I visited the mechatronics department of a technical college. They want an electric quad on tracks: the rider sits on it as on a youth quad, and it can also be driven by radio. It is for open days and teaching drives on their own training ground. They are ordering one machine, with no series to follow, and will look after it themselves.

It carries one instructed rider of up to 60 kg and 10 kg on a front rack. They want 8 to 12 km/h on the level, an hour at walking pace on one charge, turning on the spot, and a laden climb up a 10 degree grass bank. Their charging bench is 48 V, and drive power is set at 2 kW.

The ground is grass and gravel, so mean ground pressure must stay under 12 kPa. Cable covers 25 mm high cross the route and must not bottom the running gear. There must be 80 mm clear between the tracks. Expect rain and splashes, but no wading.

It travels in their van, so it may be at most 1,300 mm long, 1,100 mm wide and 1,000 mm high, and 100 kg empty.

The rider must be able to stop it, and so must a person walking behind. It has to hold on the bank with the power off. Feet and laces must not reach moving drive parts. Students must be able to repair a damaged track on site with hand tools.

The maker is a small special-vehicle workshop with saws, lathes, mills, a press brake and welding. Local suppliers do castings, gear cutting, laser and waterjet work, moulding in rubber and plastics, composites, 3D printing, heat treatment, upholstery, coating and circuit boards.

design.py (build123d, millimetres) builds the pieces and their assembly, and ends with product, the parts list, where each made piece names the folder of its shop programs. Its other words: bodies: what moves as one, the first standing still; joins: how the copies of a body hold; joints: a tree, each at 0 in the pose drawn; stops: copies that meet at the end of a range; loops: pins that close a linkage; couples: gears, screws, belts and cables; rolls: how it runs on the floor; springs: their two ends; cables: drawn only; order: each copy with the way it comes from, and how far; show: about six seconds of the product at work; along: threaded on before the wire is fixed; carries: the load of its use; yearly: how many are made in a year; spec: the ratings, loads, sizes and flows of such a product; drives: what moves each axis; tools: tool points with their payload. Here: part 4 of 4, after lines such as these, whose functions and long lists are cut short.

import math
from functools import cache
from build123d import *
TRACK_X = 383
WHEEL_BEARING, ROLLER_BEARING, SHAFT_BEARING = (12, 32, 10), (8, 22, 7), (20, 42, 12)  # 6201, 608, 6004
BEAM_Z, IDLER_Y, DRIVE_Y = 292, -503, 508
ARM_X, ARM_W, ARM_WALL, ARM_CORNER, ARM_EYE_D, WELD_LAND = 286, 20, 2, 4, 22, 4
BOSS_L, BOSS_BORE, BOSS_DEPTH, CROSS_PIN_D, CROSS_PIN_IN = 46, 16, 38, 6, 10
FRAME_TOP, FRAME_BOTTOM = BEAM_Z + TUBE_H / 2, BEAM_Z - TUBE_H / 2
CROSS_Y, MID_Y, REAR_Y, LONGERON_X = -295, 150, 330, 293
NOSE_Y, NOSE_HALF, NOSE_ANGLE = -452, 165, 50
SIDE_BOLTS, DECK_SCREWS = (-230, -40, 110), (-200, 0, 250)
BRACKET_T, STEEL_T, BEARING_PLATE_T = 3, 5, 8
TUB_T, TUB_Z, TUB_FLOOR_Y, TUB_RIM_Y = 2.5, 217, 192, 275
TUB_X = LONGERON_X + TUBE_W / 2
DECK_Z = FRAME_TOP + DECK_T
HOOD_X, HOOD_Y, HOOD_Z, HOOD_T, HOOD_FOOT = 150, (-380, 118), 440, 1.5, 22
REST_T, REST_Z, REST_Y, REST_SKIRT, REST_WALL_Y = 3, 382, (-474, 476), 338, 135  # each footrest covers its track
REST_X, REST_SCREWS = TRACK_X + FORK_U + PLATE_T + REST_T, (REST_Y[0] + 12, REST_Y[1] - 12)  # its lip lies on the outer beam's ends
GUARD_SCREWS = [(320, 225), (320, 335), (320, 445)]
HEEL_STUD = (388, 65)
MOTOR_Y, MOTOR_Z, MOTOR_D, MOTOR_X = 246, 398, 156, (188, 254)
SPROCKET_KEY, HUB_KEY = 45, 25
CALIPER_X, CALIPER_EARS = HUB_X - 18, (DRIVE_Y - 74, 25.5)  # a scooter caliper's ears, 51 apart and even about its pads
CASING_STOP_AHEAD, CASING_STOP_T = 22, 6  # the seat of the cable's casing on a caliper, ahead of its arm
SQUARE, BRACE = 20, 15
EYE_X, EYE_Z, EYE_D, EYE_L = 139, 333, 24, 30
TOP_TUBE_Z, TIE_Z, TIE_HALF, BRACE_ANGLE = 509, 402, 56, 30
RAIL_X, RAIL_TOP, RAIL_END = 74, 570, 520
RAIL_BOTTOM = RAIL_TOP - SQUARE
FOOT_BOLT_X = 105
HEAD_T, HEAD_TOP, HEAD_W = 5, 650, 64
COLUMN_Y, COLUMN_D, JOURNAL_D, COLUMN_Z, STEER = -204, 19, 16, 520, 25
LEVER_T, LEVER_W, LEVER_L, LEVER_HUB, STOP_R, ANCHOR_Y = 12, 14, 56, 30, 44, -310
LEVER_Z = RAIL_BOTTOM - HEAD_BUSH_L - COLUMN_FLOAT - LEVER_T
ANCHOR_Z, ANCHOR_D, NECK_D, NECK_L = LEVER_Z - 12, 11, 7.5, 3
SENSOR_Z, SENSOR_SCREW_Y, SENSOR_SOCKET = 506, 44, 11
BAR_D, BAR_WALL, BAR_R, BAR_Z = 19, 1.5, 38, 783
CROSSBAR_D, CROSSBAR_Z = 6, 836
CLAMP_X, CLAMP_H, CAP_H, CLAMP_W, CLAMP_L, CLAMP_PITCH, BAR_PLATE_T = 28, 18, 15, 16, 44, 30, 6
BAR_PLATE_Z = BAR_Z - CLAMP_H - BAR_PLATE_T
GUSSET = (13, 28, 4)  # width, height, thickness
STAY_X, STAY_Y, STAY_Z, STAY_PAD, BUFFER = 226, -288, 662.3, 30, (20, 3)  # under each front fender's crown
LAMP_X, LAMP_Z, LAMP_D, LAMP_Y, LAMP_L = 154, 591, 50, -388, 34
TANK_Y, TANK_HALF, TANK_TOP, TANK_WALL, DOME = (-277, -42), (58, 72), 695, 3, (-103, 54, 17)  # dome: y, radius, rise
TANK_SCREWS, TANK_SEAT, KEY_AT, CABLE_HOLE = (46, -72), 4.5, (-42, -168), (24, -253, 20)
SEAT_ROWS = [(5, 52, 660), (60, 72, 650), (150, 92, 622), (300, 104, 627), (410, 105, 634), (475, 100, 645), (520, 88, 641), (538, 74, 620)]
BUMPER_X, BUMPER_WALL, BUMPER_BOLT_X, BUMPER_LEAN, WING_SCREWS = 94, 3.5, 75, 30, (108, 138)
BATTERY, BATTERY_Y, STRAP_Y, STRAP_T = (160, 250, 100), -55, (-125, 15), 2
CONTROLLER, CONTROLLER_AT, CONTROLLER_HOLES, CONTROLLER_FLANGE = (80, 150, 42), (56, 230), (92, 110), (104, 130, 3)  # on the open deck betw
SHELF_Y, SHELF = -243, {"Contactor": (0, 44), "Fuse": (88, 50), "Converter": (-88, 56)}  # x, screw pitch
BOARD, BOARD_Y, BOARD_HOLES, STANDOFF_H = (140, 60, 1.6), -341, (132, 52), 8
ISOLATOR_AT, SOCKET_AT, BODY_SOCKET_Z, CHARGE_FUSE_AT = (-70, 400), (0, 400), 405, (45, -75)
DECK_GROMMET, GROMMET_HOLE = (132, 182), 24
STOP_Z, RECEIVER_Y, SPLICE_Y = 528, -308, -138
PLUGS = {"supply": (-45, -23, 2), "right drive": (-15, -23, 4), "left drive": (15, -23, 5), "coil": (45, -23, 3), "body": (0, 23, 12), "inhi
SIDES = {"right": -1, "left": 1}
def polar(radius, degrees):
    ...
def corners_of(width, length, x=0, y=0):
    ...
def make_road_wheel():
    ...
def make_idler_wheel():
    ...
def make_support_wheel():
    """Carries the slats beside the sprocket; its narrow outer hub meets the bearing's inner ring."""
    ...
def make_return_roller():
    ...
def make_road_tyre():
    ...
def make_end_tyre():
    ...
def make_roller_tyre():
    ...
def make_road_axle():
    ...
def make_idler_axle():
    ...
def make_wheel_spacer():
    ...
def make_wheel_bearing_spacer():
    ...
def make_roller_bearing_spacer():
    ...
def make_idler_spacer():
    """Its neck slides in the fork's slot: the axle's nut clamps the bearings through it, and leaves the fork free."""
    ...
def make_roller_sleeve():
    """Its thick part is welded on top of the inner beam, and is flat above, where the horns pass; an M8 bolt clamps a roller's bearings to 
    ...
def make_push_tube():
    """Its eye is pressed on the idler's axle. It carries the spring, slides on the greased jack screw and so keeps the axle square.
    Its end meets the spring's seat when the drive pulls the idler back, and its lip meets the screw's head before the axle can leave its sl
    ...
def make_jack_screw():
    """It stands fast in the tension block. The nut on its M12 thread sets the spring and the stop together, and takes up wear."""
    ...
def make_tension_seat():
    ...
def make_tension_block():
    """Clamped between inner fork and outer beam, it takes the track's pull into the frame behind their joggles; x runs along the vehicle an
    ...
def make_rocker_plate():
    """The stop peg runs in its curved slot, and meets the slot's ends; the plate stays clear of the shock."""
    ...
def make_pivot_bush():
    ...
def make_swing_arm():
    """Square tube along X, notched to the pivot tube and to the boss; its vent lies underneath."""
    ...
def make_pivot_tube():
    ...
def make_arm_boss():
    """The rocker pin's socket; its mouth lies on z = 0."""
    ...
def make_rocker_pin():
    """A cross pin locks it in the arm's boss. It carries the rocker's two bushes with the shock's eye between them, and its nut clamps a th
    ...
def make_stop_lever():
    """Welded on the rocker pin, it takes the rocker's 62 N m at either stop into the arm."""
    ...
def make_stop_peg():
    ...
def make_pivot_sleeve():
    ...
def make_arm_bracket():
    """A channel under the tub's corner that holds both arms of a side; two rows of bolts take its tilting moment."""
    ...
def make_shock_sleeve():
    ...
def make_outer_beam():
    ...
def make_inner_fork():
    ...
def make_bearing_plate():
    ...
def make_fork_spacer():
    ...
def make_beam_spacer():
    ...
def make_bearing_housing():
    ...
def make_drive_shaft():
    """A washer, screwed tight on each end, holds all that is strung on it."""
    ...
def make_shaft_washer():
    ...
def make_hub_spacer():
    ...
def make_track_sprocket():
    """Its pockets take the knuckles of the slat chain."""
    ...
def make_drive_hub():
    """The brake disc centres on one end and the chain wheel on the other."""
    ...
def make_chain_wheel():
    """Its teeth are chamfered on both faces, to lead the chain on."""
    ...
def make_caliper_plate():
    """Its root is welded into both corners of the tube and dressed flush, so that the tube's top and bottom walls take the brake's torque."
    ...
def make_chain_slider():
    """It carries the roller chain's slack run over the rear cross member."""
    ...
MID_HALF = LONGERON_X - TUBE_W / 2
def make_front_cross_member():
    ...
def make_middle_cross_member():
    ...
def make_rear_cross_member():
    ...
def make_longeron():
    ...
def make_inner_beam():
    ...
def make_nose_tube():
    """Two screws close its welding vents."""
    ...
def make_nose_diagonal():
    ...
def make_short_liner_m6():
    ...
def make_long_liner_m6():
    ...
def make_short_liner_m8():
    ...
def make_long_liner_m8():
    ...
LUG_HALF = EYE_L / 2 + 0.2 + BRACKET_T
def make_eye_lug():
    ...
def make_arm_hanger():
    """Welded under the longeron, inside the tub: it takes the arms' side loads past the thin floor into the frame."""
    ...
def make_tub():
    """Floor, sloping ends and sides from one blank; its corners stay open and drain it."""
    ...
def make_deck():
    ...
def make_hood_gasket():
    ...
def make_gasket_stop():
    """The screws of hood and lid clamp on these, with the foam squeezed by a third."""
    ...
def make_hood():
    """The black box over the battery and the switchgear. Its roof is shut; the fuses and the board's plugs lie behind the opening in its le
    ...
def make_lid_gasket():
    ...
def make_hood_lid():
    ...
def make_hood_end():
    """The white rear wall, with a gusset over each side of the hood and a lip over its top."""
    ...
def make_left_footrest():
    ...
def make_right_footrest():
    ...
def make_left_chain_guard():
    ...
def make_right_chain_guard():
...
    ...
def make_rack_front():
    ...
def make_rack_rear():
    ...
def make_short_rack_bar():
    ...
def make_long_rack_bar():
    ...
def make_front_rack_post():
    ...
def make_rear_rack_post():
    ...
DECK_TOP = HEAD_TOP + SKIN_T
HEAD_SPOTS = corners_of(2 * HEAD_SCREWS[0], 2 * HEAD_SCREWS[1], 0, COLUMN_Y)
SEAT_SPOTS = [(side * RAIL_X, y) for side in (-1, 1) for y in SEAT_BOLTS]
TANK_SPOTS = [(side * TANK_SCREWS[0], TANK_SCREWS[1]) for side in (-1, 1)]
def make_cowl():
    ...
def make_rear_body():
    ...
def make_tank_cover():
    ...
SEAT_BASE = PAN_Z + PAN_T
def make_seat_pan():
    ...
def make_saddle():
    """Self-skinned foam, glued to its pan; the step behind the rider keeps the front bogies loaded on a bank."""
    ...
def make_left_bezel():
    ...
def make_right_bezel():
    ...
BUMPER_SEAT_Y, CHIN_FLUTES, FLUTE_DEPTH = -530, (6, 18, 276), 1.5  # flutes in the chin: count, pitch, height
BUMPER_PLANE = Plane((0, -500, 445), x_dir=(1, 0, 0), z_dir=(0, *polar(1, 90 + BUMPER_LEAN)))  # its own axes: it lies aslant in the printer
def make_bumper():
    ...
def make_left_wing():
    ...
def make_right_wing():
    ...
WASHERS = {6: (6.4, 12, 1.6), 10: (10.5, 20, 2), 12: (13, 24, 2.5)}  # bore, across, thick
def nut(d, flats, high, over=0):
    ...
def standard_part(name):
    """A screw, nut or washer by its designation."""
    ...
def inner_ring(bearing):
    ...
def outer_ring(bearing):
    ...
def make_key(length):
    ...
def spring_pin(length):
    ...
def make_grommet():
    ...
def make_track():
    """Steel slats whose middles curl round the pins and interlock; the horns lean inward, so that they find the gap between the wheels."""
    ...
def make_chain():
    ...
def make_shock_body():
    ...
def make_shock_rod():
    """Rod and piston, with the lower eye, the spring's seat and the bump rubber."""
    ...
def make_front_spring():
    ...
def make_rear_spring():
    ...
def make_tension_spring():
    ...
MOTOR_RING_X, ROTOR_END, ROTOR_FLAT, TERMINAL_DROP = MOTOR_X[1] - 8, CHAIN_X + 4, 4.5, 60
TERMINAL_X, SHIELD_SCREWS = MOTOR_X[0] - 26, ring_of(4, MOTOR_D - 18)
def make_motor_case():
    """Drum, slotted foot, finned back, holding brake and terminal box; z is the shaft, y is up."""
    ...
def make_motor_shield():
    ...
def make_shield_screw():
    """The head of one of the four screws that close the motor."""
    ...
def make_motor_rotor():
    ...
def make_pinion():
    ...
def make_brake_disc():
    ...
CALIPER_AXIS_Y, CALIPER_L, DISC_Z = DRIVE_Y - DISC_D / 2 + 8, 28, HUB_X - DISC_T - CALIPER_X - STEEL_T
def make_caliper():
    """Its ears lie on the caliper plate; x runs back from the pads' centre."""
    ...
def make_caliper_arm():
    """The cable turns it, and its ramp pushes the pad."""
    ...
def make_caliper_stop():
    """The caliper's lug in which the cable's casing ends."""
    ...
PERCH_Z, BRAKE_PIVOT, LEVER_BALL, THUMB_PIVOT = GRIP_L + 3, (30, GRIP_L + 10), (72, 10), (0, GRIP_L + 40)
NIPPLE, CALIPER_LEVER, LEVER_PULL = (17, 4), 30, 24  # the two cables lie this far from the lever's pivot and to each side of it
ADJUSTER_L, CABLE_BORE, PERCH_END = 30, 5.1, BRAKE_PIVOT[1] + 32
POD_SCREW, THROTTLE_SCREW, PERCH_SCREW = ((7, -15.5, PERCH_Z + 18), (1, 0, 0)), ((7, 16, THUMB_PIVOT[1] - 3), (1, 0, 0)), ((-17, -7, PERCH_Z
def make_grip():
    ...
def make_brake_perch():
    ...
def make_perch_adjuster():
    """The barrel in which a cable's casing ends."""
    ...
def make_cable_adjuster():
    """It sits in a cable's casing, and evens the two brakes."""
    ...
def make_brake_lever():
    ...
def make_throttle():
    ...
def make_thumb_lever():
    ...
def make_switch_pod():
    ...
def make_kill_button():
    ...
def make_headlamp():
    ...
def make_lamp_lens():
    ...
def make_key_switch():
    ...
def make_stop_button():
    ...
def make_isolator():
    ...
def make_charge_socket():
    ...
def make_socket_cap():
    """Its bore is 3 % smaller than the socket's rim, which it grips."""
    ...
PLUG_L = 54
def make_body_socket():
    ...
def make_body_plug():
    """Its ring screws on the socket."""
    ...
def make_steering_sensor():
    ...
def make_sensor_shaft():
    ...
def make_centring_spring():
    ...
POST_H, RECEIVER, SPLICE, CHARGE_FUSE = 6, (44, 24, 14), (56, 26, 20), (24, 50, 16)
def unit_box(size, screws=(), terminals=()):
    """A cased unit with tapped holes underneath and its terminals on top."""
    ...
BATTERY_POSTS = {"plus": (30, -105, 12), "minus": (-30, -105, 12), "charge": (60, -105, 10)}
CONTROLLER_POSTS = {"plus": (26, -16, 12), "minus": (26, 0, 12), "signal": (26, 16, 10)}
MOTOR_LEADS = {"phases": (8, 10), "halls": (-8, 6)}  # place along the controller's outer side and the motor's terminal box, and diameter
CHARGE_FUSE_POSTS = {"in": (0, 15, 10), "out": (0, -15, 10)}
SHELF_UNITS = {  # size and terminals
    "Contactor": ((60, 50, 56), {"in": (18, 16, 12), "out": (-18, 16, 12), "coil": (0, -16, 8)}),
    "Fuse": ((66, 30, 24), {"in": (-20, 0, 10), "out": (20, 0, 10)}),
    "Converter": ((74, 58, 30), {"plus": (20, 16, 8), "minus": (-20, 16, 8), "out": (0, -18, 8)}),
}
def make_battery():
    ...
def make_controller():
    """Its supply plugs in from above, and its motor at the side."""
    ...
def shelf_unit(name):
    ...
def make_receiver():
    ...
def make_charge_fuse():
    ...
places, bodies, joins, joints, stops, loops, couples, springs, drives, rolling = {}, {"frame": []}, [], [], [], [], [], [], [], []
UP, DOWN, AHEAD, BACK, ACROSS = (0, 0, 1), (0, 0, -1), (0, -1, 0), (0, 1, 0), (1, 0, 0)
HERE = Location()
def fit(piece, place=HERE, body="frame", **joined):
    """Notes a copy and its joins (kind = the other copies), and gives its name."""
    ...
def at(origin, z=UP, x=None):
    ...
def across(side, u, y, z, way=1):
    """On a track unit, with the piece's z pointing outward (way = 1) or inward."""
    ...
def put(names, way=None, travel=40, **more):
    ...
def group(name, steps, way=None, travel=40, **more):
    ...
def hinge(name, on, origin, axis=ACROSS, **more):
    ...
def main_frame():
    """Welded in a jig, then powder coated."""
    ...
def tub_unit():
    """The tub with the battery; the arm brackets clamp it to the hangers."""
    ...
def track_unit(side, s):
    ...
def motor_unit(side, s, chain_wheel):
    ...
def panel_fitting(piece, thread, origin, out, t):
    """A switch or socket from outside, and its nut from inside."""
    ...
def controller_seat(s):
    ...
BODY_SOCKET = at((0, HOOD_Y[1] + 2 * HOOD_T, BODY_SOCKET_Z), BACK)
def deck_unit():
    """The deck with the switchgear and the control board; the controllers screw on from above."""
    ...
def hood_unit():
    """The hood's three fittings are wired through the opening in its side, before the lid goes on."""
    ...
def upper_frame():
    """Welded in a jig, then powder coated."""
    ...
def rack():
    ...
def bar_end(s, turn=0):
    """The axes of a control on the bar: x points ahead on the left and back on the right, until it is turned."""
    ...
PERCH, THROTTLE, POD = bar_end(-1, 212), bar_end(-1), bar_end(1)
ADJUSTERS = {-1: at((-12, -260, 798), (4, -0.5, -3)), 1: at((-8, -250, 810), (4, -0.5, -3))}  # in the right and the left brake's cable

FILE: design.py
def steering():
    body, middle = "steering", (0, COLUMN_Y)
    column = fit("Steering column", Pos(*middle, 0), body)
    lever, arms = fit("Steering lever", Pos(*middle, LEVER_Z), body), (-LEVER_L, LEVER_L)
    pins = [fit("Stop screw", at((x, COLUMN_Y + y, RAIL_BOTTOM - HEAD_T), DOWN)) for x, y in STOP_SPOTS]
    coils = [fit("Centring spring", Pos(x, ANCHOR_Y, ANCHOR_Z + NECK_L / 2)) for x in arms]
    sensor = [fit("Steering sensor", Pos(*middle, SENSOR_Z)), fit("Sensor shaft", Pos(*middle, SENSOR_Z), body)]
    bar, plate = fit("Handlebar", HERE, body), fit("Bar plate", Pos(*middle, BAR_PLATE_Z), body, weld=column)
    saddles = [fit("Bar saddle", Pos(s * CLAMP_X, COLUMN_Y, BAR_Z), body, weld=plate) for s in (-1, 1)]
    gussets = [fit("Bar gusset", at((s * COLUMN_D / 2, COLUMN_Y + s * GUSSET[2] / 2, BAR_PLATE_Z), (0, -s, 0), (s, 0, 0)), body, weld=[column, plate]) for s in (-1, 1)]
    steps = [*group("column", [put(column), put(plate, UP), put(gussets, AHEAD), put(saddles, UP)], UP, 200), put(pins, DOWN, 12), put(lever, DOWN, 30),
             put(fit("Lever pin", at((0, COLUMN_Y - LEVER_HUB / 2, LEVER_PIN_Z), BACK), body, press=column), BACK, 32),
             *group("sensor", [put(fit("Sensor bracket", at((*middle, SENSOR_Z), x=BACK))), put(sensor, DOWN), put(fit("Sensor nut", Pos(*middle, SENSOR_Z + STRAP_T)), UP)], DOWN),
             put([fit("Panel screw", at((0, COLUMN_Y + s * SENSOR_SCREW_Y, RAIL_BOTTOM - HEAD_T - STRAP_T), DOWN)) for s in (-1, 1)], DOWN, 15),
             put(fit("Sensor set screw", at((3 + 5, COLUMN_Y, SENSOR_SET_Z), ACROSS), body), ACROSS, 10),
             put([*[fit("Short spring post", Pos(x, COLUMN_Y, ANCHOR_Z), body) for x in arms], *[fit("Long spring post", Pos(x, ANCHOR_Y, ANCHOR_Z)) for x in arms]], DOWN, 10), put(coils, DOWN, 20),
             put([*[fit("Lever anchor", at((x, COLUMN_Y, ANCHOR_Z), DOWN), body) for x in arms], *[fit("Frame anchor", at((x, ANCHOR_Y, ANCHOR_Z), DOWN)) for x in arms]], DOWN)]
    sleeves = {s: fit("Bar sleeve", bar_end(s) * Pos(0, 0, PERCH_Z), body, glue=bar) for s in (-1, 1)}
    pod = [fit("Switch pod", POD, body, clamp=sleeves[1]), fit("Kill button", POD, body)]
    throttle = [fit("Throttle", THROTTLE, body, clamp=sleeves[-1]), fit("Thumb lever", THROTTLE, "throttle")]
    brake = [fit("Brake perch", PERCH, body, clamp=sleeves[-1]), fit("Brake lever", PERCH, "brake lever"),
             *[fit("Perch adjuster", PERCH * Pos(BRAKE_PIVOT[0] + NIPPLE[0], s * NIPPLE[1], PERCH_END), body) for s in (-1, 1)]]
    outward = {s: tuple(-Plane(bar_end(s)).z_dir) for s in (-1, 1)}
    controls = [put(bar), put(fit("Crossbar", Pos(*middle, CROSSBAR_Z), body, weld=bar), AHEAD), *[put(sleeves[s], outward[s], 150) for s in (-1, 1)],
                put(pod, outward[1], 150), put(throttle, outward[-1], 160), put(brake, outward[-1], 180),
                *[put(fit("Grip", bar_end(s), body, glue=bar), outward[s], 100) for s in (-1, 1)]]
    for seat, (origin, way) in ((POD, POD_SCREW), (THROTTLE, THROTTLE_SCREW), (PERCH, PERCH_SCREW)):
        head = seat * at(origin, way)
        controls.append(put(fit("Control screw", head, body), Plane(head).z_dir))
    steps += [*group("handlebar", controls, UP), put([fit("Bar cap", at((s * CLAMP_X, COLUMN_Y, BAR_Z), DOWN, ACROSS), body, clamp=bar) for s in (-1, 1)], path=[[0, 0, 14], [0, -50, 0]]),
              put([fit("Clamp screw", Pos(x, y, BAR_Z + CAP_H), body) for x, y in corners_of(2 * CLAMP_X, CLAMP_PITCH, *middle)], UP, 50),
              put([fit("Cable adjuster", seat, body) for seat in ADJUSTERS.values()], in_place="threaded")]
    hinge(body, "frame", (*middle, HEAD_TOP), UP, range=[-STEER, STEER])
    stops.extend({"joint": body, "at": v * STEER, "between": [lever, pin]} for v, pin in zip((-1, 1), pins))
    springs.extend({"copy": spring, "from": ["frame", [x, ANCHOR_Y - NECK_D / 2, ANCHOR_Z + NECK_L / 2]], "to": [body, [x, COLUMN_Y + NECK_D / 2, ANCHOR_Z + NECK_L / 2]]} for x, spring in zip(arms, coils))
    hinge("brake lever", body, (PERCH * Pos(BRAKE_PIVOT[0], 0, BRAKE_PIVOT[1])).position, Plane(PERCH).y_dir, range=[0, LEVER_PULL], holds_by="hand")
    hinge("throttle", body, (THROTTLE * Pos(THUMB_PIVOT[0], -20, THUMB_PIVOT[1])).position, Plane(THROTTLE).y_dir, range=[0, 25], holds_by="hand")
    couples.extend({"follows": f"{side} brake", "drive": "brake lever", "ratio": NIPPLE[0] / CALIPER_LEVER, "cable": True} for side in SIDES)
    return steps

def upper_body():
    """All that stands on the upper frame is built aside, and set on the chassis as one."""
    plate, bracket, stays, steps = upper_frame()
    steps += [put([fit("Top bush", Pos(0, COLUMN_Y, HEAD_TOP), press=bracket), fit("Head bush", Pos(0, COLUMN_Y, RAIL_BOTTOM), press=plate)], UP, 15),
              put([fit(name, Pos(0, y, RAIL_BOTTOM), glue=plate) for name, y in (("Receiver", RECEIVER_Y), ("Loom splice", SPLICE_Y))], UP),
              put([fit("Cowl buffer", at((s * STAY_X, STAY_Y, STAY_Z), DOWN), glue=stay) for s, stay in stays.items()], UP),
              *panel_fitting("Stop button", 22, (0, RAIL_END + BRACKET_T, STOP_Z), BACK, BRACKET_T)]
    for side, s in SIDES.items():
        seat = at((s * LAMP_X, LAMP_Y, LAMP_Z), AHEAD)
        lamp = fit("Headlamp", seat)
        steps += [put(fit(f"{side.title()} bezel"), AHEAD), put([lamp, fit("Lamp lens", seat, glue=lamp)], AHEAD, 90), put(fit("Nut M8", at((s * LAMP_X, LAMP_Y + 3 + BRACKET_T, LAMP_Z), BACK)), BACK, 20)]
    pan = fit("Seat pan")
    steps += [put([fit("Cowl"), fit("Rear body")], UP, 220), put([fit("Panel screw", Pos(x, y, DECK_TOP)) for x, y in HEAD_SPOTS if y > COLUMN_Y], UP, 15),
              *group("tank cover", [put(fit("Tank cover")), *panel_fitting("Key switch", 16, (*KEY_AT, TANK_TOP), UP, TANK_WALL)], UP),
              put([fit("Cover screw", Pos(x, y, DECK_TOP + TANK_SEAT)) for x, y in HEAD_SPOTS if y < COLUMN_Y], UP, 60), put([fit("Boss screw", at((x, y, HEAD_TOP), DOWN)) for x, y in TANK_SPOTS], DOWN, 20),
              *group("saddle", [put(pan), put([fit("Clinch nut M6", Pos(x, y, SEAT_BASE), press=pan) for x, y in SEAT_SPOTS], UP), put(fit("Saddle", glue=pan), UP)], UP, 100),
              put([fit("Rail bolt", at((x, y, RAIL_BOTTOM), DOWN)) for x, y in SEAT_SPOTS], DOWN), *rack(), *steering(),
              put([fit("Left wing"), fit("Right wing")], AHEAD, 120), put([fit("Wing screw", at((s * x, NOSE_Y + SQUARE / 2, TOP_TUBE_Z), BACK)) for s in (-1, 1) for x in WING_SCREWS], BACK, 45),
              put(fit("Bumper", Location(BUMPER_PLANE)), AHEAD, 120), put([fit("Bumper bolt", at((s * BUMPER_BOLT_X, BUMPER_SEAT_Y, TOP_TUBE_Z), AHEAD)) for s in (-1, 1)], AHEAD, 120),
              put([fit("Nut M6", at((s * BUMPER_BOLT_X, NOSE_Y + SQUARE / 2, TOP_TUBE_Z), BACK)) for s in (-1, 1)], BACK, 15)]
    return [*group("upper body", steps, UP, 260),
            *[step for s in (-1, 1) for step in (put(fit("Pin washer", at((s * (EYE_X + LUG_HALF), NOSE_Y, EYE_Z), (s, 0, 0))), (s, 0, 0), 10),
                                                put(fit("Eye bolt", at((s * (EYE_X + LUG_HALF + WASHERS[10][2]), NOSE_Y, EYE_Z), (s, 0, 0))), (s, 0, 0), 70),
                                                put(fit("Nut M10", at((s * (EYE_X - LUG_HALF), NOSE_Y, EYE_Z), (-s, 0, 0))), path=[[-20 * s, 0, 0], [0, -120, 0]]))],
            put([fit("Foot bolt", Pos(s * FOOT_BOLT_X, REAR_Y, DECK_Z + STEEL_T)) for s in (-1, 1)], UP, 70), put([fit("Nut M8", at((s * FOOT_BOLT_X, REAR_Y, FRAME_BOTTOM), DOWN)) for s in (-1, 1)], DOWN, 20),
            put(fit("Body plug", BODY_SOCKET), BACK, 20)]


def footrest_unit(side, s):
    out, inward = (s, 0, 0), (-s, 0, 0)
    rest, stud = fit(f"{side.title()} footrest"), (s * HEEL_STUD[0], HEEL_STUD[1])
    return [*group(rest, [put(rest), put([fit("Clinch nut M5", at((s * x, y, REST_Z - REST_T), DOWN), press=rest) for x, y in GUARD_SCREWS], DOWN, 15), put(fit("Heel stud", Pos(*stud, REST_Z)), UP, 20), put(fit("Nut M6", at((*stud, REST_Z - REST_T), DOWN)), DOWN, 15)], UP, 110),
            put([fit("Side bolt", at((s * MID_HALF, y, BEAM_Z), inward)) for y in SIDE_BOLTS], inward, 45),
            put([fit("Nut M6", at((s * (TUB_X + TUB_T + REST_T), y, BEAM_Z), out)) for y in SIDE_BOLTS], path=[[11 * s, 0, 0], [0, 0, -70]]),
            put([fit("Hood screw", across(s, REST_X - TRACK_X, y, BEAM_Z)) for y in REST_SCREWS], out, 20)]


order, chain_wheels = main_frame() + tub_unit(), {}
for side_name, sign in SIDES.items():
    chain_wheels[sign], unit_steps = track_unit(side_name, sign)
    order += unit_steps[:-1] + footrest_unit(side_name, sign) + unit_steps[-1:]
order += deck_unit() + hood_unit()
for side_name, sign in SIDES.items():
    order += motor_unit(side_name, sign, chain_wheels[sign])
order += upper_body()


# ================================================================ cables
def via(point, way=None, body="frame"):
    return body, Vector(point), way


def cable(d, colour, *stations):
    """A cable through its stations; a bare point lies on the frame and takes its direction from its neighbours."""
    stations = [s if isinstance(s[0], str) else via(s) for s in stations]
    ways = [Vector(way) if way else (p - stations[k - 1][1]).normalized() + (stations[k + 1][1] - p).normalized() for k, (_, p, way) in enumerate(stations)]
    return {"d": d, "finish": f"{colour} rubber", "through": [[body, list(p), list(way.normalized())] for (body, p, _), way in zip(stations, ways)]}


def battery_post(name, way, shift=0):
    x, y, _ = BATTERY_POSTS[name]
    return via((x + shift, BATTERY_Y + y, BATTERY_Z + BATTERY[2] + POST_H), way)


def shelf_post(unit, name, way, shift=0):
    size, posts = SHELF_UNITS[unit]
    return via((SHELF[unit][0] + posts[name][0] + shift, SHELF_Y + posts[name][1], DECK_Z + size[2] + POST_H), way)


def on_control(seat, point, way, body="steering"):
    plane = Plane(seat)
    return via(plane.from_local_coords(point), plane.from_local_coords(way) - plane.origin, body)


def charge_fuse_post(name, way):
    x, y, _ = CHARGE_FUSE_POSTS[name]
    return via((CHARGE_FUSE_AT[0] + x, CHARGE_FUSE_AT[1] + y, BATTERY_Z + BATTERY[2] + CHARGE_FUSE[2] + POST_H), way)


def plug(name, way):
    return via((PLUGS[name][0], BOARD_Y + PLUGS[name][1], FRAME_TOP + STANDOFF_H + BOARD[2]), way)


def through(hole, radius, degrees, way, *heights):
    """Through upright holes, off their middle so that several cables lie side by side."""
    x, y = polar(radius, degrees)
    return [via((hole[0] + x, hole[1] + y, z), way) for z in heights]


def down_the_stem(degrees):
    return through(CABLE_HOLE, 5.5, degrees, DOWN, TANK_TOP + 4, HEAD_TOP - 4)


def splice(x, end, way, rise=0):
    """An entry in the front (end = -1) or the back of the loom's splice."""
    return via((x, SPLICE_Y + end * SPLICE[1] / 2, RAIL_BOTTOM + SPLICE[2] / 2 + rise), way)


def power_cables():
    isolator = lambda shift, way: via((HOOD_X - 44, ISOLATOR_AT[0] + shift, ISOLATOR_AT[1]), (way, 0, 0))
    socket = lambda rise: via((HOOD_X - 24, SOCKET_AT[0], SOCKET_AT[1] + rise), (-1, 0, 0))
    runs = [cable(6.5, "red", battery_post("plus", UP), (48, -200, 380), shelf_post("Fuse", "in", DOWN)),
            cable(6.5, "red", shelf_post("Fuse", "out", UP), via((98, -190, 400), (-0.3, 1, 0)), via((72, -112, 400), BACK), isolator(-4, 1)),
            cable(6.5, "red", isolator(4, -1), via((42, -120, 410), (-0.3, -1, 0.1)), via((26, -190, 414), (-0.2, -1, 0)), shelf_post("Contactor", "in", DOWN, 2.8)),
            cable(5, "red", shelf_post("Contactor", "in", UP, -3.2), via((-28, -246, 418), (-1, 0, 0)), shelf_post("Converter", "plus", DOWN)),
            cable(5, "black", battery_post("minus", (-0.4, -0.4, 1)), (-76, -198, 378), shelf_post("Converter", "minus", DOWN)),
            cable(6, "black", socket(-2), (70, -18, 394), charge_fuse_post("in", DOWN)),
            cable(6, "black", charge_fuse_post("out", UP), (52, -124, 374), battery_post("charge", DOWN)),
            cable(3, "grey", socket(3.5), via((94, -40, 426), AHEAD), via((60, -270, 420), AHEAD), plug("inhibit", DOWN)),
            cable(4, "black", shelf_post("Converter", "out", UP), (-70, -315, 392), plug("supply", DOWN)),
            cable(4, "black", plug("coil", UP), (24, -308, 412), shelf_post("Contactor", "coil", DOWN)),
            cable(8, "black", on_control(BODY_SOCKET, (0, 0, -24), DOWN, "frame"), via((0, -120, 428), AHEAD), via((-6, -268, 430), AHEAD), plug("body", DOWN))]
    for side, s in SIDES.items():
        seat = controller_seat(s)

        def to_controller(name, y, x, degrees):
            """Down the hatch, back through the tub, up through the deck behind the hood and down on its plug."""
            hole, post = (s * DECK_GROMMET[0], DECK_GROMMET[1]), on_control(seat, (*CONTROLLER_POSTS[name][:2], CONTROLLER[2] + POST_H), DOWN, "frame")
            rise, lane = through(hole, 4.5, 90 - s * degrees, UP, FRAME_TOP - 14, FRAME_TOP + 30), 256 - polar(7, degrees + 30)[0]
            return via((s * x, y, FRAME_TOP), (0, 0.3, -1)), via((s * x, -60, lane), BACK), via((rise[0][1].X, MID_Y - 10, lane), BACK), *rise, via((rise[1][1] + post[1]) / 2 + Vector(0, 0, (post[1].Y - hole[1]) / 2 + 18)), post

        runs += [cable(5, "black", shelf_post("Contactor", "out", UP, 2.7 * s), *([(14, -200, 404), (84, -176, 378)] if s > 0 else [(-62, -200, 400)]), *to_controller("plus", -160, 112, 180 + 60 * s)),
                 cable(5, "black", battery_post("minus", UP, 3 * s), *([(0, -146, 358), (72, -140, 350)] if s > 0 else [(-70, -148, 362)]), *to_controller("minus", -136, 104, 0)),
                 cable(5, "grey", plug(f"{side} drive", UP), via((s * 38, -325, 366), (0, 1, 0.2)), via((s * 42, -215, 352), (0.3 * s, 1, 0)), (s * 100, -190, 346), *to_controller("signal", -180, 122, 180 - 60 * s))]
        runs += [cable(d, "black", on_control(seat, (CONTROLLER[0] / 2 + POST_H, y, CONTROLLER[2] - 12), ACROSS, "frame"), via((s * TERMINAL_X, MOTOR_Y + s * y, MOTOR_Z - TERMINAL_DROP + 10), (s, 0, 0)))
                 for y, d in MOTOR_LEADS.values()]
    return runs


def body_cables():
    """The loom of the upper body, whose leads meet in one splice and leave it by one plug, and the two brake cables. All but the steering sensor's lead pass above the head plate, clear of the steering lever."""
    (x, z), on_bar = BRAKE_PIVOT, lambda *points: [via(p, body="steering") for p in points]
    runs = [cable(8, "black", splice(0, 1, BACK), via((0, 40, 500), (0, 1, -0.2)), via((0, 190, 486), BACK), via((0, 228, 446), DOWN), on_control(BODY_SOCKET, (0, 0, PLUG_L), DOWN, "frame")),
            cable(4, "black", via((*KEY_AT, TANK_TOP - 26), DOWN), via((*KEY_AT, HEAD_TOP - 10), DOWN), via((-16, SPLICE_Y, RAIL_BOTTOM + SPLICE[2]), DOWN)),
            cable(4, "black", via((0, RAIL_END + BRACKET_T - 40, STOP_Z), AHEAD), via((-14, 40, STOP_Z), AHEAD), splice(-14, 1, AHEAD)),
            cable(4, "black", via((0, COLUMN_Y + 14, SENSOR_Z - 11), BACK), via((12, -120, 500), (0, 1, 0.2)), via((14, -92, 532), UP), splice(14, 1, AHEAD)),
            cable(4, "black", via((-14, RECEIVER_Y, RAIL_BOTTOM + RECEIVER[2] + POST_H), UP), via((-15, -280, 590), BACK), via((-16, COLUMN_Y, 570), (0, 1, -0.25)), splice(-6, -1, BACK)),
            cable(4, "black", on_control(THROTTLE, (-6, 15, THUMB_PIVOT[1] + 13), UP), *on_bar((-60, -215, 889), (-1, -232, 864), (22, -243, 800)), *down_the_stem(126), via((18, -200, 588), (0, 1, -0.7)), splice(13, -1, BACK, 4)),
            cable(3, "black", on_control(PERCH, (x + 3, 0, PERCH_END), UP), *on_bar((-95, -226, 844), (-52, -232, 806), (-10, -246, 748)), *down_the_stem(198), via((14, -204, 578), (0, 1, -0.6)), splice(6, -1, BACK, -2)),
            cable(4, "black", on_control(POD, (-6, -23, PERCH_Z + 18), AHEAD), *on_bar((141, -210, 784), (108, -226, 752), (58, -234, 732)), *down_the_stem(54), via((25, -200, 588), (0, 1, -0.7)), splice(21, -1, BACK, 4))]
    for (side, s), (degrees, lane) in zip(SIDES.items(), ((270, (33, 570)), (342, (40, 582)))):
        stop, arm = (via((s * (CALIPER_X + STEEL_T + CALIPER_L + 2), CALIPER_AXIS_Y - ahead, BEAM_Z + CALIPER_LEVER), BACK, body)
                     for ahead, body in ((CASING_STOP_AHEAD + CASING_STOP_T / 2, "frame"), (4, f"{side} brake")))
        runs += [cable(4, "black", via((s * LAMP_X, LAMP_Y + 18, LAMP_Z), BACK), via((s * 90, -334, 598), (-s, 0.2, 0)), *([(-10, -322, 604)] * (s > 0)), via((4 * s - 32, -250, 580), (0, 1, -0.3)), splice(4 * s - 18, -1, BACK)),
                 cable(5, "black", *[on_control(PERCH, (x + NIPPLE[0], s * NIPPLE[1], rise), UP, body) for rise, body in ((z + 4, "brake lever"), (PERCH_END + 1, "steering"), (PERCH_END + ADJUSTER_L, "steering"))],
                       *[on_control(ADJUSTERS[s], (0, 0, end * ADJUSTER_L / 2), UP) for end in (-1, 1)], *down_the_stem(degrees), via((lane[0], -190, lane[1]), (0, 1, -0.1)), via((lane[0] + 2, -110, lane[1] - 6), (0, 1, -0.2)),
                       via((s * 36, 90, 520), (0, 1, -0.2)), via((s * 36, REAR_Y - 30, 480), BACK), (s * 110, 372, 440), (s * 235, 385, 350), stop, arm)]
    return runs


# ================================================================ the pieces: how each is made or what is bought
STEEL, SHEET, ALLOY, SHAFTING, BRONZE = "mild steel S235", "aluminium 5052-H32", "aluminium 6061-T6", "steel C45", "phosphor bronze"
STRONG = "structural steel S355"
BLACK, WHITE, ZINC = "black paint", "white paint", "zinc steel"
MADE = {
    (STEEL, BLACK): ["Front cross member", "Middle cross member", "Rear cross member", "Longeron", "Inner beam", "Nose tube", "Nose diagonal", "Caliper plate", "Roller sleeve", "Eye lug",
                     "Short liner M6", "Long liner M6", "Short liner M8", "Long liner M8",
                     "Top tube", "Upright", "Frame eye", "Brace", "Brace tie", "Front post", "Rear post", "Foot bar", "Tail plate", "Lamp bracket", "Cowl stay", "Head plate", "Head bracket",
                     "Bar plate", "Bar gusset", "Bar saddle", "Crossbar", "Rack front", "Rack rear", "Short rack bar", "Long rack bar", "Front rack post", "Rear rack post"],
    (STRONG, BLACK): ["Bearing plate", "Arm hanger", "Arm bracket", "Steering column", "Handlebar", "Seat rail"],
    (SHEET, BLACK): ["Tub", "Deck", "Hood", "Hood lid", "Left footrest", "Right footrest", "Left chain guard", "Right chain guard", "Rocker plate"],
    (SHEET, WHITE): ["Outer beam", "Inner fork", "Hood end"],
    (SHEET, "aluminium"): ["Battery tray", "Battery strap", "Seat pan", "Sensor bracket", "Gasket stop"],
    (ALLOY, "aluminium"): ["Drive hub", "Hub spacer", "Steering lever", "Fork spacer", "Beam spacer", "Wheel spacer", "Wheel bearing spacer", "Roller bearing spacer"],
    (STRONG, "#b4b2aa paint"): ["Swing arm", "Pivot tube", "Arm boss"],
    (STRONG, "blackened steel"): ["Stop lever", "Stop peg"],
    (ALLOY, "#26272a aluminium"): ["Bearing housing", "Bar cap", "Track sprocket", "Push tube", "Tension block", "Bar sleeve"],
    (SHAFTING, "blackened steel"): ["Road axle", "Idler axle", "Drive shaft", "Shaft washer", "Pivot sleeve", "Shock sleeve", "Chain wheel", "Short spring post", "Long spring post", "Jack screw", "Tension seat"],
    ("alloy steel 42CrMo4", "blackened steel"): ["Rocker pin"],
    (BRONZE, "bronze"): ["Pivot bush", "Top bush", "Head bush", "Idler spacer"],
    ("PA6", "#85898c plastic"): ["Road wheel", "Idler wheel", "Support wheel", "Return roller"],
    ("rubber NR", "#5c6062 rubber"): ["Road tyre", "End tyre", "Roller tyre"],
    ("ASA", "white plastic"): ["Cowl", "Rear body"],
    ("PA12", "white plastic"): ["Tank cover"],
    ("PA12", "black plastic"): ["Bumper", "Left wing", "Right wing", "Left bezel", "Right bezel"],
    ("foam", "black foam"): ["Saddle", "Hood gasket", "Lid gasket", "Strap pad"],
    ("FR4", "green plastic"): ["Control board"],
    ("PA6", "black plastic"): ["Chain slider"],
}
STANDARD = {
    "Floor bolt": "ISO7380 M6x16", "Side bolt": "ISO7380 M6x35", "Rail bolt": "ISO7380 M6x30", "Bumper bolt": "ISO4762 M6x100", "Motor bolt": "ISO4762 M6x55", "Caliper screw": "ISO4762 M6x12",
    "Clamp screw": "ISO4762 M6x30", "Control screw": "ISO4762 M5x16", "Stop screw": "ISO4762 M6x8", "Hub bolt": "ISO4762 M5x45", "Housing screw": "ISO7380 M5x16", "Hood screw": "ISO7380 M5x10", "Panel screw": "ISO7380 M5x8",
    "Cover screw": "ISO7380 M5x12", "Lever anchor": "ISO7380 M5x22", "Frame anchor": "ISO7380 M5x30", "Unit screw": "ISO7380 M4x8", "Board screw": "ISO4762 M3x6", "Pin screw": "ISO7380 M8x20",
    "Pivot bolt": "ISO4017 M8x110", "Beam bolt": "ISO7380 M8x70", "Roller bolt": "ISO4017 M8x120", "Foot bolt": "ISO4017 M8x60", "Eye bolt": "ISO4762 M10x55", "Heel stud": "ISO7380 M6x12",
    "Vent screw": "TAPPING 2.9x9.5", "Sheet screw": "TAPPING 4.2x13", "Slider screw": "TAPPING 4.2x25", "Boss screw": "TAPPING 4.8x16", "Wing screw": "TAPPING 4.8x38",
    "Set screw": "ISO4026 M6x8", "Sensor set screw": "ISO4026 M4x5",
    "Nut M5": "ISO7040 M5", "Nut M6": "ISO7040 M6", "Nut M8": "ISO7040 M8", "Nut M10": "ISO7040 M10", "Wheel nut": "ISO7040 M12",
    "Lock nut": "ISO4035 M12", "Sensor nut": "ISO4035 M10x0.75", "Motor washer": "ISO7089 M6", "Pin washer": "ISO7089 M10", "Idler washer": "ISO7089 M12",
    "Clinch nut M5": "CLINCH M5", "Clinch nut M6": "CLINCH M6", "Stand-off": "STANDOFF M3x8", "Cowl buffer": "FOOT {}x{}".format(*BUFFER),
}
BEARINGS = {"Wheel": "BEARING 6201", "Roller": "BEARING 608", "Shaft": "BEARING 6004"}


def thread(male, d, pitch, z0, z1, spots=((0, 0),)):
    return [{"male": male, "d": d, "pitch": pitch, "from": [x, y, z0], "to": [x, y, z1]} for x, y in spots]


def clamp_thread(head, out):
    return [{"male": False, "d": 5, "pitch": 0.8, "from": list(Vector(head) - Vector(out) * 7.5), "to": list(Vector(head) - Vector(out) * 16)}]


def bought(name, material, finish, grams, threads=()):
    return {"bought": name, "material": material, "finish": finish, "grams": grams, **({"threads": threads} if threads else {})}


MOTOR = "brushless motor 48 V 1 kW 1500 rpm with Hall sensors and spring-applied holding brake"
# With a 60 kg rider the front shocks carry 290 N and the rear ones 550 N, and they settle by about a quarter of their stroke.
SHOCKS = {end: f"coil-over shock absorber 188 mm with bump rubber, spring {rate} N/mm, free length {free}" for end, rate, free in (("Front", 19, 109), ("Rear", 55, 106))}
CALIPER, LEVER = "cable disc brake caliper for scooters, for a 120 disc, ears 51 apart", "twin-cable brake lever, clamp 22.2, with cut-off switch 5 V, parking latch and return spring"
THUMB, POD_NAME = "Hall thumb throttle 5 V, clamp 22.2, with return spring", "handlebar switch pod 12 V, clamp 22.2: kill switch and forward-reverse-radio switch"
LAMP, SENSOR = "LED headlamp 12 V 6 W", "Hall angle sensor 5 V"
DARK = "black plastic"
EXTRAS = {"Cowl": {"inside": DARK}, "Rear body": {"inside": DARK}}
FINISHES = {**dict.fromkeys(("Eye bolt", "Pin washer", "Bumper bolt", "Clamp screw", "Nut M10", "Heel stud", "Vent screw"), ZINC), "Cowl buffer": "black rubber"}
unit_threads = lambda name: thread(False, 4, 0.7, 0, 9, [(s * SHELF[name][1] / 2, 0) for s in (-1, 1)])
UNITS = {
    "Track": bought("steel slat-band chain, pitch 32, 122 wide, 82 slats with guide horns", SHAFTING, "#2c2e2c paint", 6800),
    "Chain": bought("roller chain ISO 606 06B-1, 84 links", SHAFTING, "blackened steel", 330),
    "Pinion": bought("chain sprocket 06B, 11 hardened teeth, D-bore 12", SHAFTING, "blackened steel", 100),
    "Motor case": bought(MOTOR, ALLOY, "aluminium", 2400), "Motor shield": bought(MOTOR, ALLOY, BLACK, 276), "Shield screw": bought(MOTOR, STEEL, ZINC, 1),
    "Motor rotor": bought(MOTOR, SHAFTING, "steel", 1300, thread(True, 8, 1.25, ROTOR_END + 11, ROTOR_END - 1)),
    **{f"{end} shock {part}": bought(name, STEEL, finish, grams) for end, name in SHOCKS.items() for part, finish, grams in (("body", "#4a4c50 paint", 220), ("rod", "blackened steel", 130))},
    "Front spring": bought(SHOCKS["Front"], "spring steel", BLACK, 130), "Rear spring": bought(SHOCKS["Rear"], "spring steel", "#c8201e paint", 210),
    "Tension spring": bought("compression spring, wire 3.5, outside 32, 15 coils with ground ends, 5 N/mm, free length 152", "spring steel", BLACK, 100),
    "Centring spring": bought("extension spring, wire 2.5, outside 20, 22 coils, 3.4 N/mm, free length 88, with loops", "spring steel", ZINC, 50),
    "Brake disc": bought("brake disc 120, six-bolt", "stainless steel 420", "steel", 130),
    "Caliper": bought(CALIPER, ALLOY, BLACK, 130, thread(False, 6, 1, 0, 9, [(CALIPER_EARS[0] - CALIPER_AXIS_Y, s * CALIPER_EARS[1]) for s in (-1, 1)])),
    "Caliper arm": bought(CALIPER, STEEL, ZINC, 30), "Caliper stop": bought(CALIPER, ALLOY, BLACK, 4),
    "Sprocket key": bought(f"parallel key DIN 6885 A 6x6x{SPROCKET_KEY}", SHAFTING, "steel", 12), "Hub key": bought(f"parallel key DIN 6885 A 6x6x{HUB_KEY}", SHAFTING, "steel", 7),
    "Weld nut": bought("weld nut DIN 929 M6", STEEL, BLACK, 3, thread(False, 6, 1, 0, 5)),
    "Panel nut M16": bought("panel nut M16x1", "brass C360", "nickel", 3, thread(False, 16, 1, 0, 3)), "Panel nut M22": bought("panel nut M22x1", "brass C360", "nickel", 7, thread(False, 22, 1, 0, 4)),
    **{name: bought(f"spring pin ISO 8752 {CROSS_PIN_D}x{length}", "spring steel", "blackened steel", grams) for name, length, grams in (("Lever pin", LEVER_HUB, 4), ("Cross pin", ARM_EYE_D, 3))},
    "Grommet": bought("rubber grommet for a 24 hole", "rubber", "black rubber", 2),
    "Grip": bought("handlebar grip for 19 tube", "rubber", "black rubber", 35),
    "Brake perch": bought(LEVER, ALLOY, BLACK, 70, clamp_thread(*PERCH_SCREW)), "Brake lever": bought(LEVER, ALLOY, BLACK, 40), "Perch adjuster": bought(LEVER, ALLOY, "aluminium", 2),
    "Cable adjuster": bought("in-line adjuster for 5 mm brake cable casing", ALLOY, "aluminium", 4),
    "Throttle": bought(THUMB, "ABS", DARK, 60, clamp_thread(*THROTTLE_SCREW)), "Thumb lever": bought(THUMB, "ABS", DARK, 8),
    "Switch pod": bought(POD_NAME, "ABS", DARK, 60, clamp_thread(*POD_SCREW)), "Kill button": bought(POD_NAME, "ABS", "red plastic", 2),
    "Headlamp": bought(LAMP, ALLOY, "aluminium", 90, thread(True, 8, 1.25, -18, 0)), "Lamp lens": bought(LAMP, "glass", "clear", 20),
    "Key switch": bought("key switch 12 V 5 A, with its key", "zinc", "chrome", 45, thread(True, 16, 1, 0, -16)),
    "Stop button": bought("mushroom stop button 22 mm, latching, 12 V 5 A", "ABS", "red plastic", 45, thread(True, 22, 1, 0, -16)),
    "Isolator": bought("battery isolator switch 60 V 100 A", "ABS", "red plastic", 110, thread(True, 22, 1, 0, -16)),
    "Charge socket": bought("charging socket 60 V 5 A, three shrouded contacts", "PA6", DARK, 15, thread(True, 16, 1, 0, -16)), "Socket cap": bought("rubber cap for the charging socket", "rubber", "black rubber", 3),
    "Charge fuse": bought("blade fuse 5 A 58 V in its self-adhesive holder", "ABS", DARK, 20),
    "Body socket": bought("keyed panel socket IP68, 12 poles, 5 A", "PA6", DARK, 20, thread(True, 22, 1, 0, -16) + thread(True, 20, 1, 14, 3)),
    "Body plug": bought("keyed cable plug IP68, 12 poles, 5 A", "PA6", DARK, 25, thread(False, 20, 1, 4, 14)),
    "Loom splice": bought("gel-filled junction box IP68, 12 poles, 12 V 5 A", "ABS", DARK, 35),
    "Steering sensor": bought(SENSOR, "ABS", DARK, 25, thread(True, 10, 0.75, 0, 9)), "Sensor shaft": bought(SENSOR, "stainless steel 304", "steel", 7),
    "Battery": bought("lithium-ion battery 48 V 20 Ah with BMS protection and thermistor", "ABS", "#27508c plastic", 5800),
    "Controller": bought("brushless motor controller 48 V 45 A peak, IP66 with sealed plugs, reversing, with precharge and brake output", ALLOY, "aluminium", 450),
    "Contactor": bought("contactor 48 V 100 A, coil 12 V", "ABS", DARK, 280, unit_threads("Contactor")),
    "Fuse": bought("fuse 80 A 58 V in its holder", "ABS", DARK, 60, unit_threads("Fuse")),
    "Converter": bought("DC-DC converter 48 V to 12 V 10 A, fused", ALLOY, "aluminium", 200, unit_threads("Converter")),
    "Receiver": bought("radio receiver 2.4 GHz 5 V, two channels", "ABS", DARK, 12),
}


def copies(name, piece=None):
    """A piece at each of its places; a standard part is built from its designation."""
    piece = piece or standard_part(STANDARD[name])
    return [place * piece for place in places[name]]


if __name__ == "__main__":
    assembly = Compound(children=[
        *copies("Front cross member", make_front_cross_member()),  # Front cross member
        *copies("Middle cross member", make_middle_cross_member()),  # Middle cross member
        *copies("Rear cross member", make_rear_cross_member()),  # Rear cross member
        *copies("Longeron", make_longeron()),  # Longeron
        *copies("Inner beam", make_inner_beam()),  # Inner beam
        *copies("Nose tube", make_nose_tube()),  # Nose tube
        *copies("Nose diagonal", make_nose_diagonal()),  # Nose diagonal
        *copies("Caliper plate", make_caliper_plate()),  # Caliper plate
        *copies("Roller sleeve", make_roller_sleeve()),  # Roller sleeve
        *copies("Eye lug", make_eye_lug()),  # Eye lug
        *copies("Short liner M6", make_short_liner_m6()),  # Short liner M6
        *copies("Long liner M6", make_long_liner_m6()),  # Long liner M6
        *copies("Short liner M8", make_short_liner_m8()),  # Short liner M8
        *copies("Long liner M8", make_long_liner_m8()),  # Long liner M8
        *copies("Top tube", make_top_tube()),  # Top tube
        *copies("Upright", make_upright()),  # Upright
        *copies("Frame eye", make_frame_eye()),  # Frame eye
        *copies("Brace", make_brace()),  # Brace
        *copies("Brace tie", make_brace_tie()),  # Brace tie
        *copies("Front post", make_front_post()),  # Front post
        *copies("Rear post", make_rear_post()),  # Rear post
        *copies("Seat rail", make_seat_rail()),  # Seat rail
        *copies("Foot bar", make_foot_bar()),  # Foot bar
        *copies("Tail plate", make_tail_plate()),  # Tail plate
        *copies("Lamp bracket", make_lamp_bracket()),  # Lamp bracket
        *copies("Cowl stay", make_cowl_stay()),  # Cowl stay
        *copies("Head plate", make_head_plate()),  # Head plate
        *copies("Head bracket", make_head_bracket()),  # Head bracket
        *copies("Bar plate", make_bar_plate()),  # Bar plate
        *copies("Bar gusset", make_bar_gusset()),  # Bar gusset
        *copies("Bar saddle", make_bar_saddle()),  # Bar saddle
        *copies("Crossbar", make_crossbar()),  # Crossbar
        *copies("Rack front", make_rack_front()),  # Rack front
        *copies("Rack rear", make_rack_rear()),  # Rack rear
        *copies("Short rack bar", make_short_rack_bar()),  # Short rack bar
        *copies("Long rack bar", make_long_rack_bar()),  # Long rack bar
        *copies("Front rack post", make_front_rack_post()),  # Front rack post
        *copies("Rear rack post", make_rear_rack_post()),  # Rear rack post
        *copies("Bearing plate", make_bearing_plate()),  # Bearing plate
        *copies("Arm hanger", make_arm_hanger()),  # Arm hanger
        *copies("Arm bracket", make_arm_bracket()),  # Arm bracket
        *copies("Steering column", make_steering_column()),  # Steering column
        *copies("Handlebar", make_handlebar()),  # Handlebar
        *copies("Tub", make_tub()),  # Tub
        *copies("Deck", make_deck()),  # Deck
        *copies("Hood", make_hood()),  # Hood
        *copies("Hood lid", make_hood_lid()),  # Hood lid
        *copies("Left footrest", make_left_footrest()),  # Left footrest
        *copies("Right footrest", make_right_footrest()),  # Right footrest
        *copies("Left chain guard", make_left_chain_guard()),  # Left chain guard
        *copies("Right chain guard", make_right_chain_guard()),  # Right chain guard
        *copies("Rocker plate", make_rocker_plate()),  # Rocker plate
        *copies("Outer beam", make_outer_beam()),  # Outer beam
        *copies("Inner fork", make_inner_fork()),  # Inner fork
        *copies("Hood end", make_hood_end()),  # Hood end
        *copies("Battery tray", make_battery_tray()),  # Battery tray
        *copies("Battery strap", make_battery_strap()),  # Battery strap
        *copies("Seat pan", make_seat_pan()),  # Seat pan
        *copies("Sensor bracket", make_sensor_bracket()),  # Sensor bracket
        *copies("Gasket stop", make_gasket_stop()),  # Gasket stop
        *copies("Drive hub", make_drive_hub()),  # Drive hub
        *copies("Hub spacer", make_hub_spacer()),  # Hub spacer
        *copies("Steering lever", make_steering_lever()),  # Steering lever
        *copies("Fork spacer", make_fork_spacer()),  # Fork spacer
        *copies("Beam spacer", make_beam_spacer()),  # Beam spacer
        *copies("Wheel spacer", make_wheel_spacer()),  # Wheel spacer
        *copies("Idler spacer", make_idler_spacer()),  # Idler spacer
        *copies("Wheel bearing spacer", make_wheel_bearing_spacer()),  # Wheel bearing spacer
        *copies("Roller bearing spacer", make_roller_bearing_spacer()),  # Roller bearing spacer
        *copies("Swing arm", make_swing_arm()),  # Swing arm
        *copies("Pivot tube", make_pivot_tube()),  # Pivot tube
        *copies("Arm boss", make_arm_boss()),  # Arm boss
        *copies("Stop lever", make_stop_lever()),  # Stop lever
        *copies("Stop peg", make_stop_peg()),  # Stop peg
        *copies("Bearing housing", make_bearing_housing()),  # Bearing housing
        *copies("Bar cap", make_bar_cap()),  # Bar cap
        *copies("Track sprocket", make_track_sprocket()),  # Track sprocket
        *copies("Push tube", make_push_tube()),  # Push tube
        *copies("Tension block", make_tension_block()),  # Tension block
        *copies("Bar sleeve", make_bar_sleeve()),  # Bar sleeve
        *copies("Road axle", make_road_axle()),  # Road axle
        *copies("Idler axle", make_idler_axle()),  # Idler axle
        *copies("Drive shaft", make_drive_shaft()),  # Drive shaft
        *copies("Shaft washer", make_shaft_washer()),  # Shaft washer
        *copies("Pivot sleeve", make_pivot_sleeve()),  # Pivot sleeve
        *copies("Shock sleeve", make_shock_sleeve()),  # Shock sleeve
        *copies("Chain wheel", make_chain_wheel()),  # Chain wheel
        *copies("Short spring post", make_short_spring_post()),  # Short spring post
        *copies("Long spring post", make_long_spring_post()),  # Long spring post
        *copies("Jack screw", make_jack_screw()),  # Jack screw
        *copies("Tension seat", make_tension_seat()),  # Tension seat
        *copies("Rocker pin", make_rocker_pin()),  # Rocker pin
        *copies("Pivot bush", make_pivot_bush()),  # Pivot bush
        *copies("Top bush", make_top_bush()),  # Top bush
        *copies("Head bush", make_head_bush()),  # Head bush
        *copies("Road wheel", make_road_wheel()),  # Road wheel
        *copies("Idler wheel", make_idler_wheel()),  # Idler wheel
        *copies("Support wheel", make_support_wheel()),  # Support wheel
        *copies("Return roller", make_return_roller()),  # Return roller
        *copies("Road tyre", make_road_tyre()),  # Road tyre
        *copies("End tyre", make_end_tyre()),  # End tyre
        *copies("Roller tyre", make_roller_tyre()),  # Roller tyre
        *copies("Cowl", make_cowl()),  # Cowl
        *copies("Rear body", make_rear_body()),  # Rear body
        *copies("Tank cover", make_tank_cover()),  # Tank cover
        *copies("Bumper", make_bumper()),  # Bumper
        *copies("Left wing", make_left_wing()),  # Left wing
        *copies("Right wing", make_right_wing()),  # Right wing
        *copies("Left bezel", make_left_bezel()),  # Left bezel
        *copies("Right bezel", make_right_bezel()),  # Right bezel
        *copies("Saddle", make_saddle()),  # Saddle
        *copies("Hood gasket", make_hood_gasket()),  # Hood gasket
        *copies("Lid gasket", make_lid_gasket()),  # Lid gasket

        *copies("Strap pad", make_strap_pad()),  # Strap pad
        *copies("Control board", make_control_board()),  # Control board
        *copies("Chain slider", make_chain_slider()),  # Chain slider
        *copies("Floor bolt"),  # Floor bolt
        *copies("Side bolt"),  # Side bolt
        *copies("Rail bolt"),  # Rail bolt
        *copies("Bumper bolt"),  # Bumper bolt
        *copies("Motor bolt"),  # Motor bolt
        *copies("Caliper screw"),  # Caliper screw
        *copies("Clamp screw"),  # Clamp screw
        *copies("Control screw"),  # Control screw
        *copies("Stop screw"),  # Stop screw
        *copies("Hub bolt"),  # Hub bolt
        *copies("Housing screw"),  # Housing screw
        *copies("Hood screw"),  # Hood screw
        *copies("Panel screw"),  # Panel screw
        *copies("Cover screw"),  # Cover screw
        *copies("Lever anchor"),  # Lever anchor
        *copies("Frame anchor"),  # Frame anchor
        *copies("Unit screw"),  # Unit screw
        *copies("Board screw"),  # Board screw
        *copies("Pin screw"),  # Pin screw
        *copies("Pivot bolt"),  # Pivot bolt
        *copies("Beam bolt"),  # Beam bolt
        *copies("Roller bolt"),  # Roller bolt
        *copies("Foot bolt"),  # Foot bolt
        *copies("Eye bolt"),  # Eye bolt
        *copies("Heel stud"),  # Heel stud
        *copies("Vent screw"),  # Vent screw
        *copies("Sheet screw"),  # Sheet screw
        *copies("Slider screw"),  # Slider screw
        *copies("Boss screw"),  # Boss screw
        *copies("Wing screw"),  # Wing screw
        *copies("Set screw"),  # Set screw
        *copies("Sensor set screw"),  # Sensor set screw
        *copies("Nut M5"),  # Nut M5
        *copies("Nut M6"),  # Nut M6
        *copies("Nut M8"),  # Nut M8
        *copies("Nut M10"),  # Nut M10
        *copies("Wheel nut"),  # Wheel nut
        *copies("Lock nut"),  # Lock nut
        *copies("Sensor nut"),  # Sensor nut
        *copies("Motor washer"),  # Motor washer
        *copies("Pin washer"),  # Pin washer
        *copies("Idler washer"),  # Idler washer
        *copies("Clinch nut M5"),  # Clinch nut M5
        *copies("Clinch nut M6"),  # Clinch nut M6
        *copies("Stand-off"),  # Stand-off
        *copies("Cowl buffer"),  # Cowl buffer
        *copies("Wheel bearing inner", inner_ring(WHEEL_BEARING)),  # Wheel bearing inner
        *copies("Wheel bearing outer", outer_ring(WHEEL_BEARING)),  # Wheel bearing outer
        *copies("Roller bearing inner", inner_ring(ROLLER_BEARING)),  # Roller bearing inner
        *copies("Roller bearing outer", outer_ring(ROLLER_BEARING)),  # Roller bearing outer
        *copies("Shaft bearing inner", inner_ring(SHAFT_BEARING)),  # Shaft bearing inner
        *copies("Shaft bearing outer", outer_ring(SHAFT_BEARING)),  # Shaft bearing outer
        *copies("Track", make_track()),  # Track
        *copies("Chain", make_chain()),  # Chain
        *copies("Pinion", make_pinion()),  # Pinion
        *copies("Motor case", make_motor_case()),  # Motor case
        *copies("Motor shield", make_motor_shield()),  # Motor shield
        *copies("Shield screw", make_shield_screw()),  # Shield screw
        *copies("Motor rotor", make_motor_rotor()),  # Motor rotor
        *copies("Front shock body", make_shock_body()),  # Front shock body
        *copies("Front shock rod", make_shock_rod()),  # Front shock rod
        *copies("Rear shock body", make_shock_body()),  # Rear shock body
        *copies("Rear shock rod", make_shock_rod()),  # Rear shock rod
        *copies("Front spring", make_front_spring()),  # Front spring
        *copies("Rear spring", make_rear_spring()),  # Rear spring
        *copies("Tension spring", make_tension_spring()),  # Tension spring
        *copies("Centring spring", make_centring_spring()),  # Centring spring
        *copies("Brake disc", make_brake_disc()),  # Brake disc
        *copies("Caliper", make_caliper()),  # Caliper
        *copies("Caliper arm", make_caliper_arm()),  # Caliper arm
        *copies("Caliper stop", make_caliper_stop()),  # Caliper stop
        *copies("Sprocket key", make_key(SPROCKET_KEY)),  # Sprocket key
        *copies("Hub key", make_key(HUB_KEY)),  # Hub key
        *copies("Weld nut", nut(6, 11, 5)),  # Weld nut
        *copies("Panel nut M16", nut(16, 19, 3)),  # Panel nut M16
        *copies("Panel nut M22", nut(22, 27, 4)),  # Panel nut M22
        *copies("Lever pin", spring_pin(LEVER_HUB)),  # Lever pin
        *copies("Cross pin", spring_pin(ARM_EYE_D)),  # Cross pin
        *copies("Grommet", make_grommet()),  # Grommet
        *copies("Grip", make_grip()),  # Grip
        *copies("Brake perch", make_brake_perch()),  # Brake perch
        *copies("Brake lever", make_brake_lever()),  # Brake lever
        *copies("Perch adjuster", make_perch_adjuster()),  # Perch adjuster
        *copies("Cable adjuster", make_cable_adjuster()),  # Cable adjuster
        *copies("Throttle", make_throttle()),  # Throttle
        *copies("Thumb lever", make_thumb_lever()),  # Thumb lever
        *copies("Switch pod", make_switch_pod()),  # Switch pod
        *copies("Kill button", make_kill_button()),  # Kill button
        *copies("Headlamp", make_headlamp()),  # Headlamp
        *copies("Lamp lens", make_lamp_lens()),  # Lamp lens
        *copies("Key switch", make_key_switch()),  # Key switch
        *copies("Stop button", make_stop_button()),  # Stop button
        *copies("Isolator", make_isolator()),  # Isolator
        *copies("Charge socket", make_charge_socket()),  # Charge socket
        *copies("Socket cap", make_socket_cap()),  # Socket cap
        *copies("Charge fuse", make_charge_fuse()),  # Charge fuse
        *copies("Body socket", make_body_socket()),  # Body socket
        *copies("Body plug", make_body_plug()),  # Body plug
        *copies("Loom splice", unit_box(SPLICE)),  # Loom splice
        *copies("Steering sensor", make_steering_sensor()),  # Steering sensor
        *copies("Sensor shaft", make_sensor_shaft()),  # Sensor shaft
        *copies("Battery", make_battery()),  # Battery
        *copies("Controller", make_controller()),  # Controller
        *copies("Contactor", shelf_unit("Contactor")),  # Contactor
        *copies("Fuse", shelf_unit("Fuse")),  # Fuse
        *copies("Converter", shelf_unit("Converter")),  # Converter
        *copies("Receiver", make_receiver()),  # Receiver
    ])

product = {
    "name": "Electric tracked quad",
    "yearly": 1,  # a one-off
    "pieces": {
        **{name: {"folder": name.lower().replace(" ", "_"), "material": material, "finish": finish, **EXTRAS.get(name, {})} for (material, finish), names in MADE.items() for name in names},
        **{name: {"bought": size, "finish": FINISHES.get(name, "blackened steel")} for name, size in STANDARD.items()},
        **{f"{size} bearing {ring}": {"bought": name} for size, name in BEARINGS.items() for ring in ("inner", "outer")},
        **UNITS,
    },
    "bodies": bodies,
    "joins": joins,
    "joints": joints,
    "stops": stops,
    "loops": loops,
    "couples": couples,
    "springs": springs,
    "drives": drives,
    "rolls": {"along": list(AHEAD), "wheels": rolling, "driven_by": rolling[0][0]},
    "tools": [{"on": "Saddle-1", "at": [0, SEAT_ROWS[2][0], SEAT_ROWS[2][2]], "payload_kg": 60}],
    "carries": [{"on": ["Saddle-1"], "newtons": 600}, {"on": ["Rack front-1", "Rack rear-1"], "newtons": 100}, {"on": ["Left footrest-1", "Right footrest-1"], "newtons": 600}],
    # 48 V, 80 A: battery, fuse, isolator, contactor (10 mm2), then 6 mm2 silicone wire to each controller and to the converter; minus returns straight to the battery.
    #   Each controller (45 A peak) feeds its motor by a three-phase cable, and reads its Hall sensors and lifts its holding brake by a second one.
    #   The charging socket goes through its own 5 A fuse to the battery's management board. The charger's plug grounds its third contact, which holds the contactor's MOSFET off.
    # 12 V, 10 A: converter, fed behind the isolator, to the control board. The board's MOSFETs switch the two lamps and the contactor's coil.
    #   Key switch, kill switch and stop button lie in series with that coil: any of them drops the contactor, and the brakes close.
    # 5 V, 0.1 A: the board's regulator, for its microcontroller, the throttle, the steering sensor and the radio receiver; 3.3 V from it for the board's accelerometer.
    #   The pod's selector pulls one input low for reverse and another for radio. Throttle and steering count only between 0.5 and 4.5 V, so any broken wire of theirs stops the drives.
    #   The brake lever's switch opens when the lever is pulled or latched, and two MOSFETs then ground both speed signals, in radio mode too.
    #   Speed, direction and brake go to each controller by a four-core cable.
    # All leads of the upper body reach the board through one twelve-pole plug in the hood's rear wall.
    "cables": power_cables() + body_cables(),
    "order": order,
    "show": [
        {"light": True, "seconds": 0.4},
        {"move": {"throttle": 25, "left track": 360, "right track": 360}, "seconds": 1.4},
        {"move": {"steering": STEER, "left track": 480, "right track": 720}, "seconds": 1.1},
        {"move": {"steering": -STEER, "left track": 840, "right track": 840}, "seconds": 1.1},
        {"move": {"steering": 0, "left front arm": 9, "right front arm": 9, "left front rocker": 9, "right front rocker": 9, "left track": 960, "right track": 960}, "seconds": 0.8},
        {"move": {**{f"{side} front {part}": 0 for side in SIDES for part in ("arm", "rocker")}, **{f"{side} rear {part}": v for side in SIDES for part, v in (("arm", 9), ("rocker", -9))},
                  "left track": 1080, "right track": 1080}, "seconds": 0.8},
        {"move": {**{f"{side} rear {part}": 0 for side in SIDES for part in ("arm", "rocker")}, "throttle": 0, "brake lever": LEVER_PULL}, "seconds": 0.7},
    ],
    "spec": {"grams": 83000, "volts": 48, "watts": 2000},
}
